**Kick-off: powered glove for hand rehabilitation at home**

After a stroke, many people have a limp hand that needs hundreds of open-and-close movements a day. Therapists can't be there for all of them. We want a robotic glove that moves the hand, sold as a kit to patients and carers. It is a cheap product and cost decides close calls. Plan for 30,000 kits a year.

**What it must do**
- Fit a left hand, size M, about 185 mm long.
- Move a limp hand from straight to a fist: 70° at the finger knuckles, 90° at the middle joints, 60° at the end joints; on the thumb 50° and 60°.
- Close in 5 s or less, and open in 5 s or less.
- Hold the hand round a cup or ball with 0.1 kg on each finger. Include something soft to grip.
- Let the user leave out any finger, by hand and without tools.
- Offer exercises in which the sound hand leads.

**Safety**
- One touch stops it. After a stop, or with a flat battery, the hand must be free.
- The force on a finger must stay limited even if the electronics fail.

**Limits**
- Worn mass under 200 g, whole kit under 650 g.
- Anything not worn must stand on a bedside table within 130 x 90 x 60 mm, leads aside, and allow at least 1 m of reach.
- Two hours of running per charge, from a 5 V, 2 A USB-C supply.
- Sessions of 15 minutes in rooms up to 30 °C.
- The controls must wipe clean.

We make home-care aids. We have moulding, sewing, cutting, printing and electronics assembly in house, and regular suppliers for metal pressings, turned parts, castings, rubber, springs, extrusions, motors, batteries and fluid fittings. Use what suits.

**Design reasoning**

**1. What the hand asks for**

The hardest static case is 0.1 kg at the tip of the middle finger, about 95 mm from its knuckle: 0.98 N x 95 mm = 0.09 N m. The little finger, about 75 mm long, needs 0.07 N m. From a relaxed curl to a fist, a finger's three joints turn about 165° more. Whatever lies on the back of the finger, some 19.5 mm above the joints, must then grow by 2.88 rad x 19.5 mm = 56 mm.

**2. Air on the back of each finger**

- *Tendons in the palm* would travel about 38 mm per finger (10 mm lever x 3.84 rad). Leaving out single fingers takes five winches or clutches, and opening needs a second set of tendons. A winch also pulls a stiff finger as hard as its motor can.
- *A rigid linkage* must put its pivots on the wearer's joints, which differ from hand to hand.
- *A bellows on each digit* uses the wearer's own joints as pivots. Pressure lengthens it and curls the finger, suction straightens it, and one pressure limit bounds the force everywhere.

I choose the bellows, with one pump for all five.

**3. Sizing the bellows**

The folds run from 5.1 mm radius at the roots to 8 mm at the crests. With a 0.4 mm wall the middle of the wall lies at a mean radius of 6.35 mm, so 1 bar pushes with 127 mm² x 0.1 MPa = 12.7 N. The cloth back pulls against it 11 mm lower, which gives 0.14 N m. A 12 mm bellows with folds as deep would give 5.9 N on 9 mm, or 0.05 N m: too little.

Each digit has one blown TPU tube, bought leak tested, with a closed tip and a barbed neck. Counting 3 mm of smooth band at each end, its folded part measures 147 mm on three fingers, 129 on the little finger and 126 on the thumb. Groups of four or five folds alternate with smooth bands. Five or six groups share the 56 mm, about 10 mm each.

**4. Keeping a soft tube straight and a finger under it**

A long bellows under pressure buckles sideways, so a PP collar clips every band between the two ends to a PP holder sewn to the cloth. Each holder is sewn on like a button, through four holes 4 mm apart, so the cloth can stretch beneath it.

ABS fittings at the ends take the full push. Each has eight stitches under the bellows and a long toe on the side to which it would tip. The air seal is between tube and barb, so the fittings needn't be airtight.

The backs are 2 mm faced foam neoprene. At a finger's middle joint a 12 mm gusset bridges two wider panels. A full-length stall of 1.5 mm stretch cloth holds the back down on the finger bones. The hand wrap closes with hook tape.

**5. Pump on the table, valves on the hand**

Pump (62 g), battery (95 g) and solenoid valves (36 g) come to 193 g. On the hand they would use up nearly the whole worn allowance, so they go in a table unit with a 1.25 m hose.

Five hoses with five solenoids could select fingers, but would make a stiff bundle and draw current. One hose feeds a small manifold, and each digit has a quarter-turn plug valve. An 11 N spring draws the valve's 7° acetal cone into a soft LDPE seat; friction keeps the setting. Levers are staggered so that neighbours pass. Hollow hubs and open stops would hold dirt, so a welded cap closes each hub, and its skirt covers the stops.

**6. Moving the air both ways**

The pump gives 4.5 L/min, +130 and -70 kPa. A limp hand needs about 165 mL of room air to close; as the flow falls to 1.4 L/min its mean is about 2.7 L/min, so closing takes just under 4 s. Two three-way solenoids swap pressure and suction while the pump always turns the same way. Hose and inner tubes have 1.5 mm walls against collapse under suction.

**7. Freeing the hand without software**

- A vent valve, open without current, joins the hose to the room.
- The power key cuts the supply to pump and valves through its own latch, not through the controller.
- A ball on a 2.6 mm seat lifts at 0.55 N / 5.3 mm² = 1.04 bar. If it sticks, the pump stalls at 1.3 bar and a bellows pushes with 16.5 N. The wider one that the little finger still needs will push with more.
- Pulling the hose plug also vents the glove.
- A plain hand valve, shut under pressure, would trap the air in its finger. So a groove runs down the cone's side and out to the room past the spring. At the cone's radius of 2.7 mm the finger's port reaches 18° to each side and the cone's bore 22°, so the manifold is shut off at 18 + 22 = 40° of turn. The groove starts 50° from the bore's middle and meets the port at 50 - 18 = 32°, so no lever position traps air.

**8. Power, controls and the sound hand**

Pump and valves draw 1.3 A at 7.4 V, about 10 W. Two 18650 cells hold 22 Wh, enough for 2.2 h. Two more cells would add about 95 g and need a larger case.

One board carries charger, controller, two-digit display and three touch springs. The springs sense through a closed acrylic sheet, so there are no key gaps to clean. A knitted glove with a palm switch plugs into a 3.5 mm jack, and the sound hand starts the movement. Movements are timed; there are no position sensors.

Leads run from keyed plugs on the board down through a notch at its end. A sewn grip takes any pull on the mirror lead.

**Making it at 30,000 a year**

- *Wrap, straps, backs, light mask and pads:* steel-rule die cutting, so their outlines are free.
- *Stalls:* stretch cloth shaped over a finger-shaped pad.
- *Holders, collars, distributor, air socket and hose plug:* moulded PP, which suits snaps and welded plugs.
- *End fittings, manifold shells, lower case and carrier:* moulded ABS with draft; slides form stitch holes and side openings.
- *Upper case:* moulded opal polycarbonate, to spread the key lights.
- *Hand valves:* moulded, the body in LDPE, the plug and its cap in acetal.
- *Springs:* coiled from steel wire.
- *Panel:* laser-cut acrylic.
- *Ball:* blow-moulded soft PVC.
- *Bought:* bellows, tubes, pump, solenoids, battery, display, connectors, screws, O-ring, clips and mirror glove.

**Assembly and service**

1. Sew all cloth flat, then tack on the fittings and the manifold's base.
2. Push each bellows short, cement its ends into their cups and snap on the collars.
3. Weld the caps into the valve plugs. Build the distributor with four valves, lay it in the base, and connect the tubes and the thumb valve.
4. Load the lower case: air socket, vent valve, battery, pump, carrier, solenoids, tubes, board. Close it with four screws from below.
5. Connect the hose and screw on the manifold cover from below, with its cloth tab folded back.

Changing the battery means lifting out the board, the solenoids and the carrier, which is slow; I accept that for a compact case.

**Check against the brief**

| Target | Verdict |
|---|---|
| Left hand, size M | Laid out for it; fit to be tested |
| Full fist | Missed on the little finger, by about 5° (estimate); to be tested on the other digits, which have little torque left there. The little finger's bellows needs folds that are wider at roots and crests alike and no thinner in the wall, which push harder without buckling sooner, and a tip cap and holders that lift it by as much, as its crests lie only 0.5 mm above the cap's heel. How wide has to be worked out, as the ring finger's bellows lies close beside it |
| Close and open in 5 s | Just under 4 s and about 2.3 s estimated; to be tested |
| Hundreds of movements a day | By sum about 108 in 15 minutes, with 4 s to close, 2.3 s to open and 1 s of hold after each, so two sessions pass 200. How many the bellows, their cemented ends and the seams survive isn't shown yet |
| 0.1 kg a finger | To be tested. At three quarters of a fist I expect 0.12 N m, and 0.08 on the little finger, whose own weight uses up its margin. A full fist leaves only about 0.04 |
| Leave out a finger | Met: one valve each |
| Sound hand leads; something to grip | Met in hardware: switch glove and ball; firmware to be written |
| Stop and flat battery free the hand | Met for every finger, wherever its lever stands: up to 40° of turn it empties through the vent valve, and from 32° on through the groove in its own hand valve. Venting time to be tested |
| Force limited without electronics | Met: relief ball, then pump stall |
| Worn under 200 g, kit under 650 g | About 170 g and 580 g estimated; to be weighed |
| Table unit | Met: 112 x 78 x 50 mm without plugs and leads |
| 1 m reach | Met: 1.25 m hose |
| Two hours a charge, USB-C | 2.2 h by sum; to be tested |
| 15 minute sessions at 30 °C | To be tested. The small case sheds 10 W poorly, even with its vent holes, so the controller ends a session at 20 minutes or 55 °C. A hotter room may cut it short |
| Wipe-clean controls | Met: one closed sheet on the table unit; on the hand valves closed tops, and skirts that reach 0.6 mm down over the bodies and so cover the stops. Whether the 0.3 mm gap inside a skirt stays clean is to be tested |
| Cheap | Not costed |

Other weak spots: all open digits share one pressure, so none can be set softer, and the LDPE valve seats will creep. The plug may sink 0.7 mm before it bottoms, but moulding tolerances use up part of that.

The model that follows doesn't have the little finger's wider bellows yet, nor the tip cap and holders to suit. These jobs hold up its release:

1. Try the hand valve for leaks, both new and with a crept seat, for trapped air and for cleaning.
2. Size the little finger's bellows and fittings, then measure its curl, its hold on 0.1 kg and the pressure at which it buckles.
3. Cycle whole digits from straight to fist until a bellows, a cemented end or a seam fails, and set that against hundreds of movements a day.
4. Price parts, tools and labour for 30,000 kits a year.

design.py (build123d, millimetres) builds the pieces and their assembly, and ends with product, the parts list, where each made piece names the folder of its shop programs. Its other words: bodies: what moves as one, the first standing still; joins: how the copies of a body hold; joints: a tree, each at 0 in the pose drawn; stops: copies that meet at the end of a range; springs: their two ends; cables: drawn only; order: each copy with the way it comes from, and how far; show: about six seconds of the product at work; stands: false if it is held, hung or bolted down; mounted: what a wall, door or bench holds; beside: lies by the product; slings: cloth or cord fast to two bodies; yearly: how many are made in a year; spec: the ratings, loads, sizes and flows of such a product; drives: what moves each axis; tools: tool points with their payload. Part 1 of 3:

FILE: design.py
"""Pneumatic hand rehabilitation glove, left hand, size M, with its pump unit, mirror glove and ball."""

import functools
import math

from build123d import *


# ---------------------------------------------------------------- actuators (Y along the digit, Z away from the hand)
COLLAR, FOLD_PITCH, CREST_R, ROOT_R = 6, 3.1, 8, 5.1  # a length of actuator runs from collar to collar, over four or five folds
FOLD_WALL, BAND_WALL, CREST_ROUND, ROOT_ROUND, ROOT_FLAT = 0.4, 0.7, 1, 0.3, 0.4  # a blown wall is thinner where it is blown wider
BAND_R, NECK_END, DOME_END, DOME_R = 5.9, 2.5, 4.8, 2  # the smooth band under each collar; how far the first and the last reach past their collars' middles
CUP_PLAY, NECK_HOLE = 0.1, 4.2  # of the bellows in inlet and cap; the hole that its barb goes through
# A digit's bellows is one seamless blown tube, closed at its tip and with a barb on its neck. It is drawn with the curl of a resting hand, in a part for each joint that it bends over
OVER_KNUCKLE = ((5, 0), (5, 0), (5, 16), (5, 0))
CURVES = {  # folds and curl of each length
    "Knuckle bellows": OVER_KNUCKLE, "Joint bellows": ((5, 18), (4, 12)), "Tip bellows": ((5, 16),),
    "Little knuckle bellows": OVER_KNUCKLE, "Little joint bellows": ((5, 18),), "Little tip bellows": ((5, 14),),
    "Thumb bellows": ((5, 0), (5, 10), (5, 10), (5, 4), (4, 0)), "Thumb tip bellows": ((5, 6),),
}
COLLAR_R, COLLAR_W, COLLAR_EDGE, SEAT = 7.5, 5.4, 0.4, 10  # SEAT: from the bellows' axis down to the cloth
PLATE_W, PLATE_L, PLATE_T, POST_X, POST_TOP, LEDGE_Z, LEDGE = 14, 11, 1.2, (3.6, 5.2), -3.6, -8.4, 0.55  # a holder, and the ledges that its collar snaps under
STITCH_D, BUTTON_PITCH = 1.2, 4  # a holder is sewn on like a button, so the cloth is free to stretch under its plate
SOLE, SOLE_WIDTH, SOLE_R, LEG_X, LEG_T, INLET_REAR, CAP_END = 1.5, 13, 3, 4, 1.8, -4.2, 6.5
HEEL, INLET_TOE, CAP_TOE = 9, 14, 10  # inlet and cap take the whole push: the heel is stitched down under the bellows, and the toe stands on the side they would tip to
HEEL_ROWS, HEEL_STITCHES, TOE_STITCH = (4.9, 7.3), (-4.6, -1.55, 1.55, 4.6), (3.2, 2.5)
HEEL_LEG, INLET_LEG, CAP_LEG = (COLLAR_W / 2 - COLLAR_EDGE, 1.7), (-INLET_REAR, 4), (5.2, 1.5)  # how far the legs reach toward the heel and toward each toe, and the radius that blends them into the sole there
PRESSURE, PUMP_STALL = 1, 1.3  # bar: at work, and the most that the pump gives

# ---------------------------------------------------------------- cloth
CLOTH, STALL_CLOTH, TAPE = 2, 1.5, 1
WRAP_SEAT = SEAT + CLOTH  # a digit's inlet and first holder stand on the wrap itself
ROOT_WIDTH, FINGER_WIDTH, LITTLE_WIDTH, THUMB_WIDTH, GUSSET_WIDTH, CORNER_R = 16, 23, 20, 29, 12, 4
BELLY_R, SEAM_LAND = 8.5, 4  # a stall's rims are turned out, and lie this wide on the back; the seam runs along them
RIDGE_R, TIP_BEYOND = 15, 16  # the cloth ends this far beyond the cap's collar
LAP, TAIL, BUTT, THUMB_BUTT = 6, 16, 8.8, 10  # from its collar to a lapped end, to a tail that lies underneath, and to an end that meets another on a gusset
BACKS = {  # the digit whose curl it has, and its stations from rear to front as (collar, distance ahead of it, width)
    "Wide knuckle back": ("index", (1, LAP, ROOT_WIDTH), (2, 0, 21), (3, -LAP, FINGER_WIDTH), (4, BUTT, FINGER_WIDTH)),
    "Narrow knuckle back": ("little", (1, LAP, ROOT_WIDTH), (2, 0, ROOT_WIDTH), (3, LAP, 17), (4, -BUTT, LITTLE_WIDTH), (4, BUTT, LITTLE_WIDTH)),
    "Gusset": ("index", (4, -TAIL, GUSSET_WIDTH), (5, LAP, GUSSET_WIDTH)),
    "Tip back": ("index", (5, -BUTT, FINGER_WIDTH), (6, 0, FINGER_WIDTH), (7, TIP_BEYOND, FINGER_WIDTH)),
    "Little tip back": ("little", (5, -BUTT, LITTLE_WIDTH), (6, TIP_BEYOND, LITTLE_WIDTH)),
    "Thumb knuckle back": ("thumb", (1, TAIL, ROOT_WIDTH), (3, -LAP, ROOT_WIDTH), (4, -LAP, THUMB_WIDTH), (5, THUMB_BUTT, THUMB_WIDTH)),
    "Thumb gusset": ("thumb", (5, -LAP, ROOT_WIDTH), (6, LAP, ROOT_WIDTH)),
    "Thumb tip back": ("thumb", (6, -THUMB_BUTT, THUMB_WIDTH), (6, TIP_BEYOND, THUMB_WIDTH)),
}
SUNK = {"Gusset": (CLOTH, CLOTH), "Thumb gusset": (CLOTH, CLOTH), "Thumb knuckle back": (2 * CLOTH, 0)}  # how far under the soles it lies, at its rear and from there on: gussets lap under the backs, and the thumb's back under the wrap
STALLS = {  # its digit and the width of its back; where its rims and its belly begin, as (collar, distance ahead of it); its depth at the root, midway and at the tip
    "Finger stall": ("index", FINGER_WIDTH, (3, -2), (4, -8), (18.5, 18, 11.5)),
    "Little stall": ("little", LITTLE_WIDTH, (4, -8), (4, -6), (16.5, 15.5, 11.5)),
    "Thumb stall": ("thumb", THUMB_WIDTH, (4, -LAP), (4, -10), (17, 16, 11.5)),
}
PATCH_W, PATCH_L, PATCH_R, TAB_W, TAB_L = 13, 24, 1.5, 20, 36

# ---------------------------------------------------------------- tubes, hand valves, manifold
TUBE, HOSE, INNER_TUBE = (5, 3), (7, 4), (6, 3)  # outside and bore; hose and inner tubes are thick, so that suction does not flatten their bends
BARB, BARB_STEP, BARB_WALL = 5.5, 0.25, 0.8
PRESS = 0.08  # on the diameter: it holds a plug until it is welded
COCK_R, COCK_TOP, COCK_BOTTOM, STOP_H, STOP_ARC = 4.6, 4, -5.5, 3, 60
PLUG_R, PLUG_TAPER, PLUG_FLOAT, SEAT_END = 2.7, 7, 0.7, -3  # radius at the port, degrees a side, and how far it may sink as it is moulded or wears
COCK_SPRING_OUTER, COCK_SPRING_WIRE, COCK_SPRING_COILS, COCK_SPRING_FITTED, COCK_SPRING_FREE = 6.2, 0.7, 2.5, 4.2, 6.4  # 11 N: 0.9 MPa on the cone, and under 5 N at a wing to turn it
STEM_R, CLIP_GROOVE, CLIP_D, CLIP_T, STEM_HEAD = 2.05, 3.2, 7, 0.6, 1  # for an E-clip DIN 6799 3.2
CLIP_TOP = SEAT_END - COCK_SPRING_FITTED
HUB_R, HUB_TOP, HUB_ROOF, LEVER_L, LEVER_W, LEVER_H = 5.8, 11.5, 1.7, 22, 3.6, 3.5
SKIRT_R, SKIRT_END, LEVER_CAP = COCK_R + 0.2, COCK_TOP - 0.6, (2, 1.2)  # the hub is a cup over the stops; radius and thickness of the cap that closes its core
PLUG_GROOVE = (-20, 60, 1.2)  # the plug's vent: first angle, sweep, and top. It meets the finger's port at 32 degrees of turn, and the manifold is shut off at 40
MANIFOLD_L, MANIFOLD_W, MANIFOLD_H, MANIFOLD_WALL, MANIFOLD_EDGE = 55, 31, 13, 1.5, 2.5
PORT_PITCH, REAR_PORT_X, NOTCH_GRIP = 13, 3.8, 0.2
PORT_X = [PORT_PITCH * (1.5 - k) for k in range(4)]
GALLERY_R, GALLERY_BORE_R, GALLERY_L, GALLERY_PLUG_L = 3.5, 2, 48.5, 2
COVER_SCREWS, WELL_Z = [(-15, -8), (15, -8)], -3

# ---------------------------------------------------------------- pump unit (X along it, the keys toward -Y)
UNIT_L, UNIT_W, UNIT_H, UNIT_R, UNIT_EDGE = 112, 78, 50, 15, 4
WALL, DRAFT, RIB_DRAFT, RIB, BOTTOM, RIM_H, RIM_W, PANEL_T, MASK_T, PLAY, PANEL_PLAY = 2, 1, 0.7, 1.2, 1.5, 3.3, 1.3, 1, 0.5, 0.15, 0.3
FLOOR, SEAM, DECK = BOTTOM + WALL, UNIT_H - RIM_H, UNIT_H - PANEL_T - MASK_T
KEY_R, KEY_RING, KEY_Y, KEY_PITCH = 8, 1.2, -14, 27
KEYS = [(KEY_PITCH * k, KEY_Y) for k in (-1, 0, 1)]
KEY_ARCS = [(centre, start, 154) for centre in KEYS[::2] for start in (13, 193)] + [(KEYS[1], 120, 300)]  # the lit windows round the keys: centre, first angle, sweep
POWER_BAR = (1, KEY_R + 0.5)  # and the one up the middle of the power key
DIGIT_W, DIGIT_H, DIGIT_PITCH, DIGIT_Y, SEGMENT_W, SEGMENT_GAP = 11.5, 21, 18.5, 15.5, 2, 1.5
BOARD_T, BOARD_TOP, BOARD_X, BOARD_W, BOARD_R, NOTCH_X, NOTCH_W = 1.6, 40.5, (-53.5, 51.2), 66, 9, 43, 38
BOARD_Z, BOARD_HOLE, NOTCH_R = BOARD_TOP - BOARD_T, 3.2, 2
PILLARS, PILLAR_R, PILLAR_BORE_R, PILLAR_CAP = [(x, side * y) for x, y in ((-44, 27), (47, 25)) for side in (-1, 1)], 4.5, 3.1, 1.8
FEET, FOOT_D, FOOT_H = [(x, y) for x in (-32, 32) for y in (-26, 26)], 8, 2
USB_X, USB_Y, USB_Z, USB_MOUTH, USB_RECESS = -51.3, 9, BOARD_TOP + 1.6, (9.4, 3.7), (12.6, 6.8, 2.5)  # USB Type-C receptacle, and room for its plug's grip
JACK_Y, JACK_Z, JACK_D, JACK_X, JACK_PEGS = -9, BOARD_TOP + 2.5, 5, -53.6, (1.6, 8.6)  # 3.5 mm jack
VENT_X, VENT_Z, VENT_PITCH, VENT_D, VENTS = 20, 22, 3.5, 1.6, (6, 5)
PACK_L, PACK_W, PACK_H, PACK_X, PACK_Y, PACK_PLAY = 69, 37.5, 19.4, 5, -17, 0.35  # two 18650 cells with their protection board in a sleeve
END_PAD, TOP_PAD, PAD_SQUEEZE = (10, 14, 3), (44, 18, 2), 0.3  # foam that holds packs 68 to 71 long and 19 to 20 high
END_PADS = [(side, k * y) for side, y in ((1, 6), (-1, 11.5)) for k in (-1, 1)]  # which end of the pack, and how far from its middle; the relief valve blows between the last two
BAY_L, BAY_TOP, GUSSET = PACK_L + 2 * END_PAD[2] * (1 - PAD_SQUEEZE), 19, 7
BAY_ENDS = [(-1, -38, -22.5, (-23.8, -32)), (-1, -11.5, 2, (-3.5, 0.8)), (1, -29.5, -4.5, (-5.8,))]  # which end, from, to, gussets; the relief valve lies between the first two
PUMP_X, PUMP_Y, PUMP_Z, HEAD_D, HEAD_L, MOTOR_D, MOTOR_L, PUMP_PORT = 4, 21.6, 19.5, 27, 26, 24.4, 31, 6
SLEEVE_X, SLEEVE_L, SLEEVE_D, SLEEVE_WALL, SQUEEZE = 6, 24, 28, 2, 0.3
CRADLES, CRADLE_TOP, PUMP_STOP_TOP, CARRIER_SCREWS = (-14, 9, 27), 12.5, 10, [(-14, 4.8), (27, 4.8), (44.2, -14)]
TRAY_Z, TRAY_T, TRAY_X, TRAY_Y = FLOOR + PACK_H + TOP_PAD[2] * (1 - PAD_SQUEEZE), WALL, (-19, 36), (-35.5, 7.6)
SADDLE_X, SADDLE_R, SADDLE_END = (SLEEVE_X, SLEEVE_X + SLEEVE_L), SLEEVE_D / 2 - SQUEEZE, 35  # the carrier's arch over the pump
SOLENOID_L, SOLENOID_W, SOLENOID_H, SOLENOID_X, SOLENOID_PITCH, SOLENOID_PORT = 27, 15, 11, 6, 17, 3.5
SOLENOID_Y = [PACK_Y + SOLENOID_PITCH / 2, PACK_Y - SOLENOID_PITCH / 2]
SOLENOID_Z = TRAY_Z + TRAY_T + SOLENOID_H / 2
WYE_X, WYE_HALF, WYE_L = -16, SOLENOID_PITCH / 2 - SOLENOID_PORT, 8
DUMP_L, DUMP_W, DUMP_CRADLES, INNER_BEND = 15, 10, (5, 12), 10  # the vent valve and its cradles; the radius of the inner tubes' bends
SOCKET_X, SOCKET_Z, SOCKET_R, SOCKET_L, SOCKET_NOSE, SOCKET_BARB = -55.3, 12, 4.5, 22, 2.2, 10.2
MOUTH_R, MOUTH_L, SEAT_R, SEAT_X, CHAMBER_R, EAR, EAR_R, EAR_T = 3.25, 8.5, 1.3, 12.5, 2.8, (16.3, 9), 3, 2
RELIEF_BALL, RELIEF_CAP_L, RELIEF_WIRE, RELIEF_COILS, RELIEF_OUTER, RELIEF_FREE = 4, 2.5, 0.25, 9, 3.6, 12.2  # 0.1 N/mm over 5.5 of preload, so that 0.2 more or less moves the setting by 0.04 bar
RELIEF_FLANGE, RELIEF_VENT_R, RELIEF_SLOT = 1.3, 1, (1, 0.5)  # the cap's flange and vent, and the width and depth of the two slots across it
BALL_X = SEAT_X + math.sqrt((RELIEF_BALL / 2) ** 2 - SEAT_R ** 2)
SPRING_X = BALL_X + math.sqrt((RELIEF_BALL / 2) ** 2 - (RELIEF_OUTER / 2 - RELIEF_WIRE) ** 2)
RELIEF_FITTED = round(SOCKET_L - SPRING_X, 2)
GRIP_L, GRIP_R, GRIP_RIBS, RING_X, RING_BORE, RING_CORD, RING_SQUEEZE, RING_GROOVE = 22, 5, 5, 5.5, 4, 1.5, 0.33, 2  # hose plug and its O-ring
LATCH_Y, LATCH_T, LATCH_W, LATCH_BARB, LATCH_X = 9, 2, 4, 0.8, 2.4  # its two arms: outer face, section, and the barb behind the wall
PINCH, PINCH_H, LATCH_TIP, LATCH_LEAD = (-14, -6), 1.3, 1.8, 1  # their pads, which free the plug at 3 N; their pointed tips and flared windows take it 15 degrees askew
TOUCH_D, TOUCH_WIRE, TOUCH_COILS, TOUCH_FITTED, TOUCH_FREE = 10, 0.6, 4, SEAM - BOARD_TOP, 9
DISPLAY = (38, 27, DECK - BOARD_TOP - 0.2)  # it stands through the lid, close under the mask
LEAD_X, LEAD_PITCH, LEAD_Z = 35, 2, BOARD_TOP + 2.4  # JST PH side-entry sockets
LEADS = {"pump": (15.5, 2), "battery": (7.3, 3), "vent valve": (-0.9, 2), "pressure valve": (-8.1, 2), "suction valve": (-15.3, 2)}  # y, poles
BALL_D, BALL_WALL, BALL_VENT, MIRROR_T = 44, 1.5, 4, 8
CUFF_L, CUFF_RIBS, RIB_PITCH, RIB_GROOVE_R = 34, 15, 3.4, 0.7  # the mirror glove's ribbed cuff
CORD_D, CORD_COIL, CORD_COIL_R, CORD_TURNS, CORD_GRIP = 2.5, (-70, 185), 32, 5, (16, 12, 1.5)  # 1.4 m of mirror lead lie coiled behind the glove; the plate of its grip

# ---------------------------------------------------------------- the pose
GLOVE = Pos(-73, -39, 60) * Rot(56, 0, 0)  # X across the hand, Y to the fingertips, Z out of its back
UNIT = Pos(65, 24, 0) * Rot(0, 0, -42)
MIRROR = Pos(50, 255, 0)
BALL = Pos(82, 174, math.sqrt(BALL_D ** 2 - BALL_VENT ** 2) / 2)
ALONG_X, ALONG_Y = Rot(0, 90, 0), Rot(-90, 0, 0)  # turn a piece's Z to X, or to Y


def fold(face, x, skew, angle):
    """The next face of the cloth, beyond a crease that starts at x on the wrist edge."""
    return face * Pos(x, 0, 0) * Rot(0, 0, skew) * Rot(0, angle, 0)


BACK = Pos(6, 0, -20) * Rot(0, 0, -4) * Rot(4, 0, 0) * Rot(0, -20, 0)
MIDDLE = fold(BACK, 5, 0, -6)
RING = fold(MIDDLE, -18, 4, -8)
SIDE = fold(RING, -23, 18, -69)
WEB = fold(BACK, 15, -8, 42)
THUMB = fold(WEB, 11, -5, 46)
THENAR = fold(THUMB, 17, -20, 50)
PALM = Pos(8, 0, -63) * Rot(-6, 0, 0) * Rot(0, 177, 0)
STRAP = WEB * Pos(13, 0, TAPE + CLOTH)
STRAP_CREST = STRAP * Pos(0, 97, 0) * Rot(-90, 0, 0)
STRAP_SLOPE = Pos(36, 99, -47) * Rot(0, 0, -18) * Rot(-142, 0, 0)
MANIFOLD = RING * Rot(0, 4, 0) * Pos(1, -9, CLOTH - 0.2 + MANIFOLD_H / 2)

FINGER = ["Knuckle bellows", "Joint bellows", "Tip bellows"], ["Wide knuckle back", "Gusset", "Tip back"], "Finger stall"
DIGITS = {  # where the inlet is sewn on; the parts of the bellows and the backs from there to the tip; the stall
    "index": (BACK * Pos(16.5, 53, 0) * Rot(0, 0, 2.5), *FINGER),
    "middle": (MIDDLE * Pos(-8.5, 61, 0) * Rot(0, 0, 9), *FINGER),
    "ring": (RING * Pos(-10, 51, 0) * Rot(0, 0, 7.5), *FINGER),
    "little": (RING * Pos(-27.5, 45.5, 0) * Rot(0, 0, 10.5), ["Little knuckle bellows", "Little joint bellows", "Little tip bellows"], ["Narrow knuckle back", "Gusset", "Little tip back"], "Little stall"),
    "thumb": (THUMB * Pos(8.5, 32.5, 0) * Rot(0, 0, -27), ["Thumb bellows", "Thumb tip bellows"], ["Thumb knuckle back", "Thumb gusset", "Thumb tip back"], "Thumb stall"),
}
FINGERS = list(DIGITS)[:4]
PIVOTS = {  # the joints of a size M hand: how far along the actuator, and how far under its axis
    "index": ((48, 21), (101, 19.5), (135, 18)), "middle": ((43, 21), (101, 19.5), (135, 18)), "ring": ((46, 21), (101, 19.5), (135, 18)),
    "little": ((53, 21), (97, 19), (122, 17)), "thumb": ((74, 19.5), (110, 18.5)),
}
COCKS = {  # staggered along their tubes, so that neighbouring levers pass each other
    "index": MANIFOLD * Pos(26.5, 32, 0.5) * Rot(0, 0, -27) * Rot(-1, 14, 0),
    "middle": MANIFOLD * Pos(9, 32, 2) * Rot(0, 0, -12) * Rot(4, 12, 0),
    "ring": MANIFOLD * Pos(-7, 28.5, 1) * Rot(0, 0, 3) * Rot(5, -7, 0),
    "little": MANIFOLD * Pos(-23, 32, 1.5) * Rot(0, 0, 16) * Rot(2, -30, 0),
    "thumb": Pos(40.5, 2, -11) * Rot(0, 0, -28) * Rot(-18, 66, 0),
}
SOCKET = Pos(SOCKET_X, PACK_Y, SOCKET_Z)
DUMP = SOCKET * Pos(SOCKET_BARB, SOCKET_R + 2 * BARB + 0.5, 0)
PACK = Pos(PACK_X, PACK_Y, FLOOR + PACK_H / 2)
PUMP = Pos(PUMP_X, PUMP_Y, PUMP_Z)
WYE = Pos(WYE_X, PACK_Y, SOLENOID_Z)
SOLENOIDS = [Pos(SOLENOID_X, y, SOLENOID_Z) for y in SOLENOID_Y]
JACK = Pos(JACK_X, JACK_Y, JACK_Z)
SENSOR, CUFF = Pos(-2, 72, MIRROR_T), Pos(-2, 12, MIRROR_T)


def span(curve):
    return sum(COLLAR + folds * FOLD_PITCH for folds, _ in curve)


def along(curve, s=None):
    """The frame at s along an actuator of these lengths; without s, at its end."""
    frame, left = Location(), span(curve) if s is None else s
    for folds, bend in curve:
        ribbed = folds * FOLD_PITCH
        run = min(left, COLLAR + ribbed)
        arc = min(max(run - COLLAR / 2, 0), ribbed)
        half = bend * arc / ribbed / 2
        chord = arc * math.sin(math.radians(half)) / math.radians(half) if half else arc
        frame *= Pos(0, min(run, COLLAR / 2), 0) * Rot(-half, 0, 0) * Pos(0, chord, 0) * Rot(-half, 0, 0) * Pos(0, max(run - COLLAR / 2 - ribbed, 0), 0)
        left -= run
    return frame


def curl(digit):
    return [length for kind in DIGITS[digit][1] for length in CURVES[kind]]


def collars(digit):
    """The frames of a digit's inlet, holders and tip cap."""
    curve = curl(digit)
    return [DIGITS[digit][0] * Pos(0, 0, WRAP_SEAT) * along(curve[:k]) for k in range(len(curve) + 1)]


# ================================================================ shared shapes
def turned(*points):
    """A profile of (radius, z) turned about Z."""
    with BuildPart() as part:
        with BuildSketch(Plane.XZ):
            Polygon(*points, align=None)
        revolve(axis=Axis.Z)
    return part.part


def rod(radius, z0, z1, end_radius=None):
    return turned((0, z0), (radius, z0), (end_radius or radius, z1), (0, z1))


def block(x0, x1, y0, y1, z0, z1):
    return Solid.make_box(x1 - x0, y1 - y0, z1 - z0, Plane(origin=(x0, y0, z0)))


def barb(tube=TUBE, sunk=1.5, stouter=0):
    """A solid barb along Z, 0.8 over the tube's bore, whose root goes sunk into its body."""
    r = tube[1] / 2 + 0.15 + stouter
    return turned((0, -sunk), (r, -sunk), (r, BARB - 2.7), (r + BARB_STEP, BARB - 2.4), (r - 0.05, BARB), (0, BARB))


def barb_bore(tube=TUBE):
    return tube[1] / 2 + 0.15 - BARB_WALL


def drafted(sketch, z0, z1, angle=DRAFT):
    """The sketch at z0, narrowing by its draft toward z1."""
    with BuildPart() as part:
        extrude(Pos(0, 0, z0) * sketch, amount=abs(z1 - z0), dir=(0, 0, math.copysign(1, z1 - z0)), taper=angle)
    return part.part


def rounded(length, width, radius):
    with BuildSketch() as sketch:
        if 2 * radius < width - 1e-6:
            RectangleRounded(length, width, radius)
        else:
            SlotOverall(length, width)
    return sketch.sketch


def tub(length, width, radius, z0, z1, edge, inset=0):
    """A drafted body with its rim at z0 and a round edge at z1; inset gives the room inside it."""
    with BuildPart() as part:
        add(drafted(rounded(length - 2 * inset, width - 2 * inset, radius - inset), z0, z1 + math.copysign(inset, z0 - z1)))
        fillet(part.edges().group_by(Axis.Z)[0 if z1 < z0 else -1], edge - inset)
    return part.part


# ================================================================ actuators
FOLD_HALF, BAND_HALF = (FOLD_PITCH - ROOT_FLAT) / 2, (COLLAR - ROOT_FLAT) / 2


@functools.cache
def fold_ring(rear, front, inset):
    """One fold about Z, round at its crest and at its two roots, whose radii are rear and front; inset gives the air in it."""
    crest, shoulders = Vector(CREST_R - CREST_ROUND, 0), []
    with BuildPart() as part:
        with BuildSketch(Plane.XZ):
            with BuildLine():
                for root, side in ((rear, -1), (front, 1)):
                    hollow, start = Vector(root + ROOT_ROUND, side * FOLD_HALF), (root - inset, side * FOLD_HALF)
                    steep = math.atan2(crest.X - hollow.X, FOLD_HALF) + math.asin((ROOT_ROUND + CREST_ROUND) / (crest - hollow).length)
                    inward = Vector(-math.cos(steep), -side * math.sin(steep))
                    shoulders.append(crest - inward * (CREST_ROUND - inset))
                    Line((0, side * FOLD_HALF), start)
                    knee = TangentArc(start, hollow + inward * (ROOT_ROUND + inset), tangent=(0, -side))
                    Line(knee @ 1, shoulders[-1])
                ThreePointArc(shoulders[0], (CREST_R - inset, 0), shoulders[1])
                Line((0, -FOLD_HALF), (0, FOLD_HALF))
            make_face()
        revolve(axis=Axis.Z)
    return part.part


def bellows_neck(inset):
    """The first band, with the barb that the finger's tube goes on; inset gives the air in it."""
    with BuildPart() as part:
        add(rod(BAND_R - inset, inset - NECK_END, BAND_HALF))
        fillet(part.edges().group_by(Axis.Z)[0], 1 - inset)
        add(rod(barb_bore(), INLET_REAR - BARB, 0) if inset else Pos(0, 0, INLET_REAR) * Rot(180, 0, 0) * barb(sunk=-INLET_REAR, stouter=0.1))
    return part.part


def bellows_dome(inset):
    with BuildPart() as part:
        add(rod(BAND_R - inset, -BAND_HALF, DOME_END - inset))
        fillet(part.edges().group_by(Axis.Z)[-1], DOME_R - inset)
    return part.part


def bellows_body(kind, fold_wall=0, band_wall=0):
    """Bands and folds as a solid; the walls give the air in it. The curl is in the flats between them."""
    curve, chain, r = CURVES[kind], next(row[1] for row in DIGITS.values() if kind in row[1]), BAND_R - band_wall
    first = bellows_neck(band_wall) if kind == chain[0] else rod(r, 0, BAND_HALF)
    last = bellows_dome(band_wall) if kind == chain[-1] else rod(r, -BAND_HALF, 0)
    rows = [(ALONG_Y, first, BAND_HALF, BAND_R)]  # place, solid, half its length, radius ahead
    for k, (folds, _) in enumerate(curve):
        for n in range(folds):
            root = ROOT_R if n < folds - 1 else BAND_R
            rows.append((along(curve, span(curve[:k]) + COLLAR / 2 + (n + 0.5) * FOLD_PITCH) * ALONG_Y, fold_ring(rows[-1][3], root, fold_wall), FOLD_HALF, root))
        rows.append((along(curve[:k + 1]) * ALONG_Y, rod(r, -BAND_HALF, BAND_HALF) if k < len(curve) - 1 else last, BAND_HALF, BAND_R))
    flats = [Solid.make_loft([Wire.make_circle(root - fold_wall, Plane(frame)) for frame in (rear * Pos(0, 0, a), front * Pos(0, 0, -b))], ruled=True)
             for (rear, _, a, root), (front, _, b, _) in zip(rows, rows[1:])]
    with BuildPart() as part:
        add([frame * solid for frame, solid, _, _ in rows] + flats)
    return part.part


def make_bellows(kind):
    with BuildPart() as part:
        add(bellows_body(kind))
        add(bellows_body(kind, FOLD_WALL, BAND_WALL), mode=Mode.SUBTRACT)
    return part.part


def make_holder(seat=SEAT):
    """A flat plate that is sewn on bare, with two posts on which the bellows' band rests."""
    (inner, outer), top, ledge = POST_X, PLATE_T - seat, POST_X[1] + LEDGE + 0.1
    with BuildPart() as part:
        add(drafted(rounded(PLATE_W, PLATE_L, 1.5), -seat, top))
        with Locations((0, 0, -seat)):
            with GridLocations(BUTTON_PITCH, BUTTON_PITCH, 2, 2):
                Cylinder(STITCH_D / 2, 2 * PLATE_T, mode=Mode.SUBTRACT)
            with GridLocations(2 * outer + 4, 0, 2, 1):
                Box(4, COLLAR_W + 0.4, 2 * PLATE_T, mode=Mode.SUBTRACT)
        with BuildPart():
            with BuildSketch(Plane.XZ):
                Polygon((inner - 0.1, top), (outer, top), (outer, LEDGE_Z), (ledge, LEDGE_Z), (ledge, LEDGE_Z + 0.5), (outer, LEDGE_Z + 1.9), (outer - 0.05, POST_TOP), (inner, POST_TOP), align=None)
                mirror(about=Plane.YZ)
                Circle(BAND_R, mode=Mode.SUBTRACT)
            extrude(amount=COLLAR_W, both=True)
            add(drafted(rounded(PLATE_W, COLLAR_W - 0.2, 0.3), top, 0), mode=Mode.INTERSECT)
    return part.part


def make_collar():
    """A clip that goes over the band between two lengths of folds, and snaps under the holder's ledges."""
    low, catch = 0.2 - SEAT, LEDGE_Z - 0.05
    with BuildPart() as part:
        with BuildSketch(Plane.XZ):
            Circle(COLLAR_R)
            Rectangle(2 * COLLAR_R, -low, align=(Align.CENTER, Align.MAX))
        extrude(amount=COLLAR_W / 2, both=True)
        chamfer(part.edges().filter_by(Plane.XZ).filter_by(lambda e: e.center().Z > low + 0.1 and abs(e.center().Y) > 1), COLLAR_EDGE)
        with BuildSketch(Plane.XZ):
            tip = POST_X[1] + 0.1
            half = [(BAND_R, low), (tip, catch - 0.3), (tip, catch), (BAND_R, catch), (BAND_R, 0)]
            Polygon(*half, *[(-x, z) for x, z in half[::-1]], align=None)
            Circle(BAND_R)
        extrude(amount=COLLAR_W, both=True, mode=Mode.SUBTRACT)
    return part.part


def stitch_holes(toe):
    """Of an end fitting whose toe reaches to y = toe: two rows across the heel, and a tack at the toe."""
    side = math.copysign(1, toe)
    return [(x, -side * y) for y in HEEL_ROWS for x in HEEL_STITCHES] + [(k * TOE_STITCH[0], toe - side * TOE_STITCH[1]) for k in (-1, 1)]


def foot(toe, seat, toe_leg):
    """Two legs and the sole of an end fitting. Every stroke bends them to and fro, so the legs run out into the sole without a notch."""
    side = math.copysign(1, toe)
    with BuildPart() as part:
        with BuildSketch(Plane.XZ) as sole:
            with Locations((0, SOLE / 2 - seat)):
                RectangleRounded(SOLE_WIDTH, SOLE, 0.4)
        for reach, heading in ((abs(toe), side), (HEEL, -side)):
            extrude(sole.sketch, amount=reach, dir=(0, heading, 0), taper=RIB_DRAFT)
        extrude(Pos(0, (toe - side * HEEL) / 2, 0) * rounded(SOLE_WIDTH + 0.4, abs(toe) + HEEL - 0.2, SOLE_R), amount=-2 * seat, mode=Mode.INTERSECT)
        with BuildSketch(Plane.XZ) as legs:
            with Locations((-LEG_X, -5.5), (LEG_X, -5.5)):
                Rectangle(LEG_T, seat - 6, align=(Align.CENTER, Align.MAX))
        for (reach, radius), heading in ((toe_leg, side), (HEEL_LEG, -side)):
            extrude(legs.sketch, amount=reach, dir=(0, heading, 0), taper=DRAFT)
            fillet(part.edges().filter_by(Axis.X).sort_by_distance((0, heading * reach, SOLE - seat)).filter_by(lambda e: e.length < LEG_T)[:2], radius)
        with Locations(*((x, y, -seat) for x, y in stitch_holes(toe))):
            Cylinder(STITCH_D / 2, 2 * SOLE, mode=Mode.SUBTRACT)
    return part.part


def cup(side, depth):
    """Half the profile of an end fitting: the drafted cup from its floor to its mouth, which faces side, and the collar's edge."""
    mouth, bore = COLLAR_W / 2, BAND_R + CUP_PLAY
    return [(r, side * y) for r, y in ((bore - 0.05, -depth), (bore + 0.05, mouth - 0.3), (bore + 0.3, mouth), (COLLAR_R - COLLAR_EDGE, mouth), (COLLAR_R - 0.06, mouth - COLLAR_EDGE), (COLLAR_R, 0))]


def make_inlet():
    """The bellows' neck pushes on its floor. No air touches it."""
    with BuildPart() as part:
        add(ALONG_Y * turned((NECK_HOLE / 2 + 0.3, -NECK_END), *cup(1, NECK_END), (COLLAR_R - 0.1, INLET_REAR + 0.5), (COLLAR_R - 0.6, INLET_REAR), (NECK_HOLE / 2, INLET_REAR)))
        add(foot(-INLET_TOE, WRAP_SEAT, INLET_LEG))
    return part.part


def make_tip_cap():
    """The bellows' closed end pushes on its floor."""
    with BuildPart() as part:
        add(ALONG_Y * turned((0, DOME_END), *cup(-1, DOME_END), (COLLAR_R - 0.15, CAP_END), (0, CAP_END)))
        fillet(part.edges().group_by(Axis.Y)[-2], DOME_R - 0.3)
        fillet(part.edges().group_by(Axis.Y)[-1], 3.2)
        add(foot(CAP_TOE, SEAT, CAP_LEG))
    return part.part


# ================================================================ cloth
def rulings(faces, folds, across, corner):
    """The straight lines that run across a cloth which is draped over faces, as (one end, other end, outward normal); and its bends, as (line, angle, inner radius).
    The first and last face only cut its ends. Each fold is (outer radius, from, to): how far the cloth reaches along across there."""
    across, lines, bends, marks = Vector(across), [], [], []
    at = lambda line, h: line[0] + line[1] * ((h - line[0].dot(across)) / line[1].dot(across))
    middle = sum(f[1] + f[2] for f in folds) / len(folds) / 2
    for k, (radius, _, _) in enumerate(folds):
        n, m = faces[k].z_axis.direction, faces[k + 1].z_axis.direction
        axis, angle = n.cross(m), n.get_angle(m)
        centre = (m.cross(axis) * (n.dot(faces[k].position) - radius) + axis.cross(n) * (m.dot(faces[k + 1].position) - radius)) / axis.length ** 2
        steps = 2 * math.ceil(math.radians(angle) * radius / 5)
        normals = [n.rotate(Axis((0, 0, 0), axis), angle * i / steps) for i in range(steps + 1)] if radius else [n if k else m]
        new = [(centre + v * radius, axis, v) for v in normals]
        if lines:
            a, b = lines[-1], new[0]
            gap = (at(b, middle) - at(a, middle)).length
            lead = [corner * (1 - math.cos(math.radians(t))) for t in (20, 40, 60, 78)]
            head, tail = lead if k == 1 else [], lead if k == len(folds) - 1 else []
            s0, s1 = (head or [0])[-1], gap - (tail or [0])[-1]
            count = max(round((s1 - s0) / 2.5), 1)
            for s in head + [s0 + (s1 - s0) * i / count for i in range(1, count)] + [gap - v for v in tail[::-1]]:
                p, q = (at(a, h) + (at(b, h) - at(a, h)) * (s / gap) for h in (middle, middle + 10))
                lines.append((p, q - p, a[2]))
        marks.append(len(lines) + steps // 2)
        if radius:
            bends.append((marks[-1], angle, radius - CLOTH))
        lines += new
    run = [0]
    for a, b in zip(lines, lines[1:]):
        run.append(run[-1] + (at(b, middle) - at(a, middle)).length)

    def edge(s, side):
        k = sum(run[i] < s for i in marks[1:-1])
        return folds[k][side] + (folds[k + 1][side] - folds[k][side]) * (s - run[marks[k]]) / (run[marks[k + 1]] - run[marks[k]])

    out = []
    for line, s in zip(lines, run):
        inset = corner - math.sqrt(corner ** 2 - max(corner - min(s, run[-1] - s), 0) ** 2)
        low, high = (sum(edge(s + d, side) for d in range(-5, 6)) / 11 for side in (1, 2))
        out.append((at(line, low + inset), at(line, high - inset), line[2]))
    return out, bends


def end_cut(face, x=0, y=0, turn=0):
    """A plane square to the face, through its point x, y, that cuts along its Y turned by turn."""
    return face * Pos(x, y, 0) * Rot(0, 0, turn) * ALONG_X


FLAP = PALM * Pos(0, 0, -CLOTH - TAPE)
DRAPES = {  # faces, folds, the way across, corner radius
    "Hand wrap": ([end_cut(FLAP, -14), FLAP, SIDE, RING, MIDDLE, BACK, WEB, THUMB, THENAR, PALM, end_cut(PALM, 17)],
                  [(0, 5, 42), (11, 7, 66), (8, 8, 85), (16, 7, 100), (16, 4, 99), (12, 2, 88), (10, -1, 86), (14, -1, 66), (14, 2, 58), (0, 4, 46)], (0, 1, 0), 7),
    "Web strap": ([end_cut(STRAP, 0, 41, 90), STRAP, STRAP_CREST, STRAP_SLOPE, end_cut(STRAP_SLOPE, 0, 22, 90)],
                  [(0, 29.5, 51), (12, 38, 58), (14, 26, 48), (0, 20, 43)], (1, 0, 0), 6),
    "Palm strap": ([end_cut(STRAP_SLOPE, 0, 9, 90), STRAP_SLOPE * Pos(0, 0, CLOTH), PALM * Pos(0, 0, CLOTH), end_cut(PALM, 8, 20, 70)],
                   [(0, 23.5, 47), (20, 13, 39), (0, -10, 12)], (1, 0, 0), 5),
}


def make_draped(name):
    """Faced neoprene, die cut flat, as it lies round the hand."""
    with BuildPart() as part:
        add(Solid.make_loft([Wire.make_polygon([a, b, b - n * CLOTH, a - n * CLOTH]) for a, b, n in rulings(*DRAPES[name])[0]]))
    return part.part


def under(digit, base, k, ahead, down=0):
    """The point that lies ahead of collar k and down from its sole, as seen from the side and from the sole of collar base."""
    curve = curl(digit)
    spot = (Pos(0, 0, SEAT) * along(curve[:base]).inverse() * along(curve[:k]) * Pos(0, ahead, -SEAT - down)).position
    return Vector(spot.Y, spot.Z)


def cloth_line(digit, stations):
    """The corners of a line along a digit, seen from under its last station. A station is (collar, distance ahead of it, depth under its sole), and the line has a ridge wherever the digit curls between two of them."""
    last = stations[-1][0]
    spots, ways = ([under(digit, last, k, ahead + more, down) for k, ahead, down in stations] for more in (0, 1))
    lines = [Axis(spot, way - spot) for spot, way in zip(spots, ways)]
    return [spots[0], *(a.intersect(b) for a, b in zip(lines, lines[1:]) if not a.is_parallel(b)), spots[-1]]


def cloth_strip(corners, radius, thickness=CLOTH):
    """Cloth that hangs under a line, wider than any digit."""
    with BuildPart() as part:
        with BuildSketch(Plane.YZ):
            with BuildLine():
                FilletPolyline(*corners, radius=radius) if len(corners) > 2 else Line(*corners)
                offset(amount=thickness, side=Side.RIGHT)
            make_face()
        extrude(amount=THUMB_WIDTH, both=True)
    return part.part


def fingertip(width, start, inset=0):
    """The round end of a digit's cloth, seen from above its cap."""
    with BuildSketch() as sketch:
        with Locations((0, start)):
            Rectangle(width - 2 * inset, TIP_BEYOND - width / 2 - start, align=(Align.CENTER, Align.MIN))
        with Locations((0, TIP_BEYOND - width / 2)):
            Circle(width / 2 - inset)
    return sketch.sketch


def back_line(name):
    """The corners of a back's upper face, and the radius at them."""
    (digit, *stations), (tail, down) = BACKS[name], SUNK.get(name, (0, 0))
    return cloth_line(digit, [(k, ahead, down if n else tail) for n, (k, ahead, _) in enumerate(stations)]), RIDGE_R - down


def make_back(name):
    """A panel of a digit's back, seen from under its last collar."""
    digit, *stations = BACKS[name]
    last, _, width = stations[-1]
    half = [(w / 2, under(digit, last, k, ahead).X) for k, ahead, w in stations]
    with BuildPart() as part:
        add(cloth_strip(*back_line(name)))
        with BuildSketch():
            if stations[-1][:2] == (len(curl(digit)), TIP_BEYOND):
                add(fingertip(width, half[0][1] - 2))
            else:
                half.insert(0, (half[0][0], half[0][1] - 4))
                Polygon(*half, *[(-x, y) for x, y in half[::-1]], align=None)
        extrude(amount=6 * SEAT, both=True, mode=Mode.INTERSECT)
    return part.part


def stall_line(name, down=CLOTH):
    """The line of a stall's rims, carried on past both its ends."""
    digit, _, (first, rear), *_ = STALLS[name]
    last = len(curl(digit))
    return cloth_line(digit, [(first, rear - 20, down), *((k, 0, down) for k in range(first + 1, last)), (last, TIP_BEYOND + 4, down)])


def stall_body(name, inset=0):
    """A stall as a solid, up to the middle of its rims; inset gives the finger in it."""
    digit, width, (first, rear), _, depths = STALLS[name]
    top, last, rim = stall_line(name, CLOTH + STALL_CLOTH / 2 - inset), len(curl(digit)), SEAM_LAND - STALL_CLOTH
    stations = (first, rear - 20), (5, 0), (last, TIP_BEYOND + 4)
    belly = [under(digit, last, *station, CLOTH + depth - inset) for station, depth in zip(stations, depths)]
    with BuildPart() as part:
        with BuildSketch(Plane.YZ):
            with BuildLine():
                Polyline(belly[0], *top, belly[-1])
                ThreePointArc(*belly)
            make_face()
        extrude(amount=width, both=True)
        extrude(fingertip(width, top[0].X - 10, rim + inset), amount=10 * SEAT, both=True, mode=Mode.INTERSECT)
        underside = max(part.faces().filter_by(GeomType.CYLINDER), key=lambda face: face.area)
        fillet(underside.edges().sort_by(Axis.Y)[1:], min(BELLY_R, width / 2 - rim - 1) - inset)
    return part.part


def make_stall(name):
    """One sleeve of stretch cloth from the digit's root to its tip, seen from under the cap. Its mouth is cut back on the palm side."""
    digit, width, rims, belly, depths = STALLS[name]
    last = len(curl(digit))
    rear, low = under(digit, last, *rims, CLOTH).X, under(digit, last, *belly, CLOTH + depths[0]).Y
    with BuildPart() as part:
        add(cloth_strip(stall_line(name), RIDGE_R - CLOTH, STALL_CLOTH))
        extrude(fingertip(width, rear - 1), amount=10 * SEAT, both=True, mode=Mode.INTERSECT)
        add(stall_body(name))
        add(stall_body(name, STALL_CLOTH), mode=Mode.SUBTRACT)
        add(block(-width, width, rear, TIP_BEYOND + 1, low, 0), mode=Mode.INTERSECT)
    return part.part


def make_patch():
    with BuildPart() as part:
        extrude(rounded(PATCH_L, PATCH_W, PATCH_R), amount=TAPE)
    return part.part


def make_manifold_tab():
    with BuildPart() as part:
        extrude(rounded(TAB_L, TAB_W, CORNER_R), amount=CLOTH)
    return part.part


# ================================================================ hand valves (Y along the tube, Z along the plug)
def sector(inner, outer, z0, z1, start, arc):
    with BuildPart() as part:
        with BuildSketch(Plane.XZ.rotated((0, 0, start))):
            Polygon((inner, z0), (outer, z0), (outer - 0.05, z1), (inner + 0.05, z1), align=None)
        revolve(axis=Axis.Z, revolution_arc=arc)
    return part.part


def plug_radius(z):
    return PLUG_R + z * math.tan(math.radians(PLUG_TAPER))


def valve_seat():
    return turned((0, SEAT_END), (plug_radius(SEAT_END), SEAT_END), (plug_radius(COCK_TOP - 0.2), COCK_TOP - 0.2), (plug_radius(COCK_TOP) + 0.2, COCK_TOP), (0, COCK_TOP))


def make_valve_body():
    with BuildPart() as part:
        add(turned((0, COCK_BOTTOM), (COCK_R - 0.08, COCK_BOTTOM), (COCK_R, 0), (COCK_R - 0.06, COCK_TOP), (0, COCK_TOP)))
        add([Rot(0, 0, turn) * Pos(0, COCK_R, 0) * ALONG_Y * barb() for turn in (0, 180)])
        add([sector(plug_radius(COCK_TOP) + 0.25, COCK_R - 0.08, COCK_TOP, COCK_TOP + STOP_H, start, STOP_ARC) for start in (0, 180)])  # quarter-turn stops
        add([valve_seat(), rod(COCK_SPRING_OUTER / 2 + 0.3, COCK_BOTTOM, SEAT_END, COCK_SPRING_OUTER / 2 + 0.2)], mode=Mode.SUBTRACT)
        Cylinder(barb_bore(), 30, rotation=(90, 0, 0), mode=Mode.SUBTRACT)
    return part.part


def make_valve_plug():
    """A cone that its spring draws into the seat. It ends short of the seat by all that it may sink, and only the thinner stem stands in the spring.
    When it is shut, the groove down its side vents the finger past the spring."""
    roof, wing, low, head = HUB_TOP - HUB_ROOF, HUB_TOP - LEVER_H, SEAT_END + PLUG_FLOAT, CLIP_TOP - CLIP_T
    end = head - STEM_HEAD
    with BuildPart() as part:
        add(turned((0, end), (STEM_R - 0.35, end), (STEM_R - 0.05, end + 0.3), (STEM_R - 0.05, head), (CLIP_GROOVE / 2, head), (CLIP_GROOVE / 2, CLIP_TOP + 0.15), (STEM_R, CLIP_TOP + 0.15),
                   (STEM_R + 0.05, low), (plug_radius(low), low), (plug_radius(COCK_TOP), COCK_TOP), (plug_radius(COCK_TOP) + 0.05, roof),
                   (SKIRT_R - 0.05, roof), (SKIRT_R + 0.05, SKIRT_END), (HUB_R - 0.05, SKIRT_END), (HUB_R, wing), (HUB_R - 0.06, HUB_TOP - 0.4), (HUB_R - 0.46, HUB_TOP), (0, HUB_TOP)))
        add(Rot(0, 0, 90) * drafted(rounded(LEVER_L, LEVER_W, 1.2), wing, HUB_TOP - 0.5, 3))
        add([sector(PLUG_R, SKIRT_R + 0.3, roof + 0.5, COCK_TOP + PLUG_FLOAT, start + STOP_ARC, 90 - STOP_ARC) for start in (0, 180)])
        Cylinder(barb_bore() + 0.15, 10, rotation=(90, 0, 0), mode=Mode.SUBTRACT)
        add([rod(1.4, 2.4, HUB_TOP, 1.6), rod(0.8, end, SEAT_END, 0.75)], mode=Mode.SUBTRACT)  # cored from both ends
        add(rod(LEVER_CAP[0], HUB_TOP - LEVER_CAP[1], HUB_TOP), mode=Mode.SUBTRACT)
        add(sector(STEM_R + 0.1, PLUG_R + 0.5, low - 0.5, PLUG_GROOVE[2], *PLUG_GROOVE[:2]), mode=Mode.SUBTRACT)
    return part.part


def make_lever_cap():
    """Welded flush into the hub, so that its top wipes clean."""
    r, thick = LEVER_CAP[0] + PRESS / 2, LEVER_CAP[1]
    with BuildPart() as part:
        add(turned((0, -thick), (r - 0.3, -thick), (r, 0.3 - thick), (r, 0), (0, 0)))
    return part.part


def make_e_clip():
    with BuildPart() as part:
        with BuildSketch():
            Circle(CLIP_D / 2)
            Circle(CLIP_GROOVE / 2, mode=Mode.SUBTRACT)
            Rectangle(CLIP_D, 0.85 * CLIP_GROOVE, align=(Align.MIN, Align.CENTER), mode=Mode.SUBTRACT)
        extrude(amount=CLIP_T)
    return part.part


# ================================================================ manifold (the tubes' axes lie in z = 0)
PORTS = [(Pos(x, GALLERY_R, 0) * ALONG_Y, TUBE) for x in PORT_X] + [(Pos(x, -GALLERY_R, 0) * Rot(90, 0, 0), tube) for x, tube in ((REAR_PORT_X, TUBE), (-REAR_PORT_X, HOSE))]


def manifold_body(way, inset=0):
    return tub(MANIFOLD_L, MANIFOLD_W, MANIFOLD_W / 2, 0, way * MANIFOLD_H / 2, MANIFOLD_EDGE, inset)


def tube_notches():
    return [frame * rod(tube[0] / 2 - NOTCH_GRIP, 1.5, MANIFOLD_W / 2 - GALLERY_R + 1) for frame, tube in PORTS]


def manifold_half(way):
    """A shell with notches that grip the six tubes against a pull, and two saddles for the distributor."""
    floor = way * (MANIFOLD_H / 2 - MANIFOLD_WALL)
    with BuildPart() as part:
        add(manifold_body(way))
        add(manifold_body(way, MANIFOLD_WALL), mode=Mode.SUBTRACT)
        add([Pos(x, 0, 0) * Rot(0, 0, 90) * drafted(rounded(9, 1.1, 0.3), floor, way * 1.5) for x in (-PORT_PITCH, PORT_PITCH)])
        Cylinder(GALLERY_R, 40, rotation=(0, 90, 0), mode=Mode.SUBTRACT)
        add(tube_notches(), mode=Mode.SUBTRACT)
    return part.part


def make_manifold_base():
    bottom = -MANIFOLD_H / 2
    with BuildPart() as part:
        add(manifold_half(-1))
        with Locations(*COVER_SCREWS):
            add(rod(3.6, bottom + 1, 0, 3.5))
            add(turned((0, bottom), (2.4, bottom), (2.3, WELL_Z), (1.25, WELL_Z), (1.25, -1), (2.3, -1), (2.4, 0), (0, 0)), mode=Mode.SUBTRACT)
        with Locations((0, 0, bottom)):
            with GridLocations(12, 14, 2, 2):
                Cylinder(0.8, 2 * MANIFOLD_WALL, mode=Mode.SUBTRACT)  # stitch holes
    return part.part


def make_manifold_cover():
    ceiling = MANIFOLD_H / 2 - MANIFOLD_WALL
    with BuildPart() as part:
        add(manifold_half(1))
        with Locations(*COVER_SCREWS):
            add(turned((0, -1), (1.95, -1), (2.25, -0.7), (2.35, ceiling), (0, ceiling)))  # its end is the pilot
            add(rod(0.88, -1, ceiling, 0.83), mode=Mode.SUBTRACT)
    return part.part


def gallery_bore():
    """A straight seat for each plug, and draft from there to the middle."""
    end, seat = GALLERY_L / 2, GALLERY_L / 2 - GALLERY_PLUG_L
    return ALONG_X * turned((0, -end), (GALLERY_BORE_R, -end), (GALLERY_BORE_R, -seat), (GALLERY_BORE_R - 0.22, 0), (GALLERY_BORE_R, seat), (GALLERY_BORE_R, end), (0, end))


def make_distributor():
    with BuildPart() as part:
        Cylinder(GALLERY_R, GALLERY_L, rotation=(0, 90, 0))
        add([frame * barb(tube) for frame, tube in PORTS])
        add(gallery_bore(), mode=Mode.SUBTRACT)
        add([frame * rod(barb_bore(tube), -GALLERY_R, BARB) for frame, tube in PORTS], mode=Mode.SUBTRACT)
    return part.part


def make_gallery_plug():
    r = GALLERY_BORE_R + PRESS / 2
    with BuildPart() as part:
        add(turned((0, 1), (GALLERY_R - 0.3, 1), (GALLERY_R - 0.3, 0), (r, 0), (r, 0.3 - GALLERY_PLUG_L), (r - 0.3, -GALLERY_PLUG_L), (0.9, -GALLERY_PLUG_L), (0.85, -0.2), (0, -0.2)))
    return part.part


def route(start, end, tube, *via):
    """A tube from the root of one barb (Z along it) to another's."""
    back = start.inverse()
    return start, back * end, tube, [(back * Pos(p)).position for p in via]


def cock_barb(digit, way):
    return COCKS[digit] * Pos(0, way * COCK_R, 0) * Rot(-90 * way, 0, 0)


def on_floor(x, y, lift=0):
    return Vector(x, y, HOSE[0] / 2 + lift)


def solenoid_port(k, side):
    return SOLENOIDS[k] * Pos(0, side * SOLENOID_PORT, 0) * Rot(0, -90, 0)


def pump_port(side):
    return PUMP * Pos(-HEAD_L, side * PUMP_PORT, 0) * Rot(0, -90, 0)


HOSE_BARB = UNIT * SOCKET * Pos(-GRIP_L, 0, 0) * Rot(0, -90, 0)
GLOVE_TUBES = {
    **{f"{d.capitalize()} tube": route(cock_barb(d, 1), collars(d)[0] * Pos(0, INLET_REAR, 0) * Rot(90, 0, 0), TUBE) for d in DIGITS},
    **{f"{d.capitalize()} link": route(MANIFOLD * PORTS[k][0], cock_barb(d, -1), TUBE, (MANIFOLD * Pos(PORT_X[k], 13, 0)).position) for k, d in enumerate(FINGERS)},
    "Thumb loop": route(MANIFOLD * PORTS[4][0], cock_barb("thumb", -1), TUBE, (MANIFOLD * Pos(REAR_PORT_X, -17, 0)).position, (-1, -38, -15), (12, -44, -14), (27, -32, -10)),
}

TURN_X = PUMP_X - HEAD_L - BARB - INNER_BEND
UNIT_TUBES = {  # by their corners
    "Pressure tube": route(pump_port(1), solenoid_port(0, 1), INNER_TUBE, (TURN_X, PUMP_Y + PUMP_PORT, PUMP_Z), (TURN_X, SOLENOID_Y[0] + SOLENOID_PORT, SOLENOID_Z)),
    "Suction tube": route(pump_port(-1), solenoid_port(1, -1), INNER_TUBE, (TURN_X, PUMP_Y - PUMP_PORT, PUMP_Z), (TURN_X, PACK_Y, 22), (-34, SOLENOID_Y[1] - SOLENOID_PORT, SOLENOID_Z)),
    "Valve tube": route(solenoid_port(0, -1), WYE * Pos(WYE_L, WYE_HALF, 0) * ALONG_X, INNER_TUBE),
    "Feed tube": route(WYE * Rot(0, -90, 0), SOCKET * Pos(SOCKET_BARB, 0, SOCKET_R), INNER_TUBE, (SOCKET_X + SOCKET_BARB, PACK_Y, SOLENOID_Z)),
    "Vent tube": route(DUMP * Rot(90, 0, 0), SOCKET * Pos(SOCKET_BARB, SOCKET_R, 0) * ALONG_Y, INNER_TUBE),
}
COIL, COIL_R, COIL_PITCH, COIL_EIGHTHS = (-70, 93), 37, HOSE[0] + 0.3, 35  # 1.25 m of hose lie coiled behind the glove
HOSE_ON_FLOOR = [(-85, -37, 16), (-85, -32, 5.2), (-85, -20, 0.8), (-86, -3, 0.3), (-92, 25, 0.3), (-103, 63, 0.3),
                 *((COIL[0] - COIL_R * math.cos(k * math.pi / 4), COIL[1] + COIL_R * math.sin(k * math.pi / 4), 0.3 + COIL_PITCH * k / 8) for k in range(COIL_EIGHTHS + 1)), (-27, 102, 30), (-18, 81, 15)]
HOSE_ROUTE = route(GLOVE * MANIFOLD * PORTS[5][0], HOSE_BARB, HOSE, (GLOVE * MANIFOLD * Pos(-REAR_PORT_X, -16, 0)).position, *(on_floor(*p) for p in HOSE_ON_FLOOR))
TUBES = {**GLOVE_TUBES, **UNIT_TUBES, "Hose": HOSE_ROUTE}


def tube_path(name):
    _, end, tube, via = TUBES[name]
    a, b = Vector(0, 0, BARB), (end * Pos(0, 0, BARB)).position
    if all(math.hypot(p.X, p.Y) < 0.01 for p in (b, end.position, *via)):
        return Wire([Edge.make_line((0, 0, 0), end.position)])
    if tube == INNER_TUBE:
        with BuildLine() as line:
            FilletPolyline((0, 0, 0), *via, end.position, radius=INNER_BEND)
        return line.wire()
    return Wire([Edge.make_line((0, 0, 0), a), Edge.make_spline([a, *via, b], [Vector(0, 0, 1), -end.z_axis.direction], scale=False), Edge.make_line(b, end.position)])


def make_tube(name):
    outside, bore = TUBES[name][2]
    path = tube_path(name)
    with BuildPart() as part:
        with BuildSketch():
            Circle(outside / 2)
            Circle(bore / 2, mode=Mode.SUBTRACT)
        sweep(path=path)
    return part.part


# ================================================================ pump unit: case
def shell_body(inset=0):
    return tub(UNIT_L, UNIT_W, UNIT_R, SEAM, BOTTOM, UNIT_EDGE, inset)


def end_openings():
    """The mouths in the end wall, each running out of it along -X."""
    wall, window, flare = Plane.YZ.offset(-UNIT_L / 2 - 15), (LATCH_T + LATCH_BARB + 0.4, LATCH_W + 0.6), 1.6 * LATCH_LEAD
    with BuildPart() as part:
        with BuildSketch(wall):
            with Locations((USB_Y, USB_Z)):
                SlotOverall(*USB_MOUTH)
            with Locations((JACK_Y, JACK_Z)):
                Circle(JACK_D / 2 + 0.2)
            with Locations((PACK_Y, SOCKET_Z)):
                Circle(SOCKET_R + 0.1)
        extrude(amount=15 + WALL + 1)
        with BuildSketch(wall):
            with Locations((USB_Y, USB_Z)):
                RectangleRounded(*USB_RECESS)
        extrude(amount=15 + 0.9)
        for side in (-1, 1):  # the windows of the hose plug's arms, flared at their mouths
            for depth, grow in ((0, flare), (15, flare), (15 + flare, 0), (15 + WALL + 1, 0)):
                with BuildSketch(wall.offset(depth)):
                    with Locations((PACK_Y + side * (LATCH_Y + PLAY - (window[0] - grow / 2) / 2), SOCKET_Z)):
                        RectangleRounded(window[0] + grow / 2, window[1] + 2 * grow, 0.3)
            loft(ruled=True)
    return part.part


def vent_holes():
    with BuildPart() as part:
        with BuildSketch(Plane.XZ.offset(-UNIT_W / 2 - 15)):
            with Locations((VENT_X, VENT_Z)):
                with GridLocations(VENT_PITCH, VENT_PITCH, *VENTS):
                    Circle(VENT_D / 2)
        extrude(amount=15 + WALL + 1)
    return part.part


def pillar_bore():
    return turned((0, 0), (PILLAR_BORE_R + 0.55, 0), (PILLAR_BORE_R, BOARD_Z - PILLAR_CAP), (0, BOARD_Z - PILLAR_CAP))


def bay_end(side, y0, y1, gussets):
    """A wall that stops the battery in a fall: a lead-in toward the pack, and gussets behind."""
    thick = RIB + 0.3
    with BuildPart() as part:
        add(Pos(PACK_X + side * (BAY_L + thick) / 2, (y0 + y1) / 2, 0) * Rot(0, 0, 90) * drafted(rounded(y1 - y0, thick, 0.3), FLOOR - 1, BAY_TOP, RIB_DRAFT))
        add([Pos(PACK_X + side * (BAY_L / 2 + GUSSET / 2 + 0.5), y, 0) * drafted(rounded(GUSSET, thick, 0.3), FLOOR - 1, BAY_TOP - 1, RIB_DRAFT) for y in gussets])
        with BuildSketch(Plane.XZ):
            outline = [(-0.5, 0), (GUSSET, 0), (GUSSET, FLOOR), (thick, BAY_TOP - 1.5), (thick, BAY_TOP), (0.6, BAY_TOP), (-0.5, BAY_TOP - 3)]
            Polygon(*[(PACK_X + side * (BAY_L / 2 + u), z) for u, z in outline[::side]], align=None)
        extrude(amount=UNIT_W, both=True, mode=Mode.INTERSECT)
    return part.part
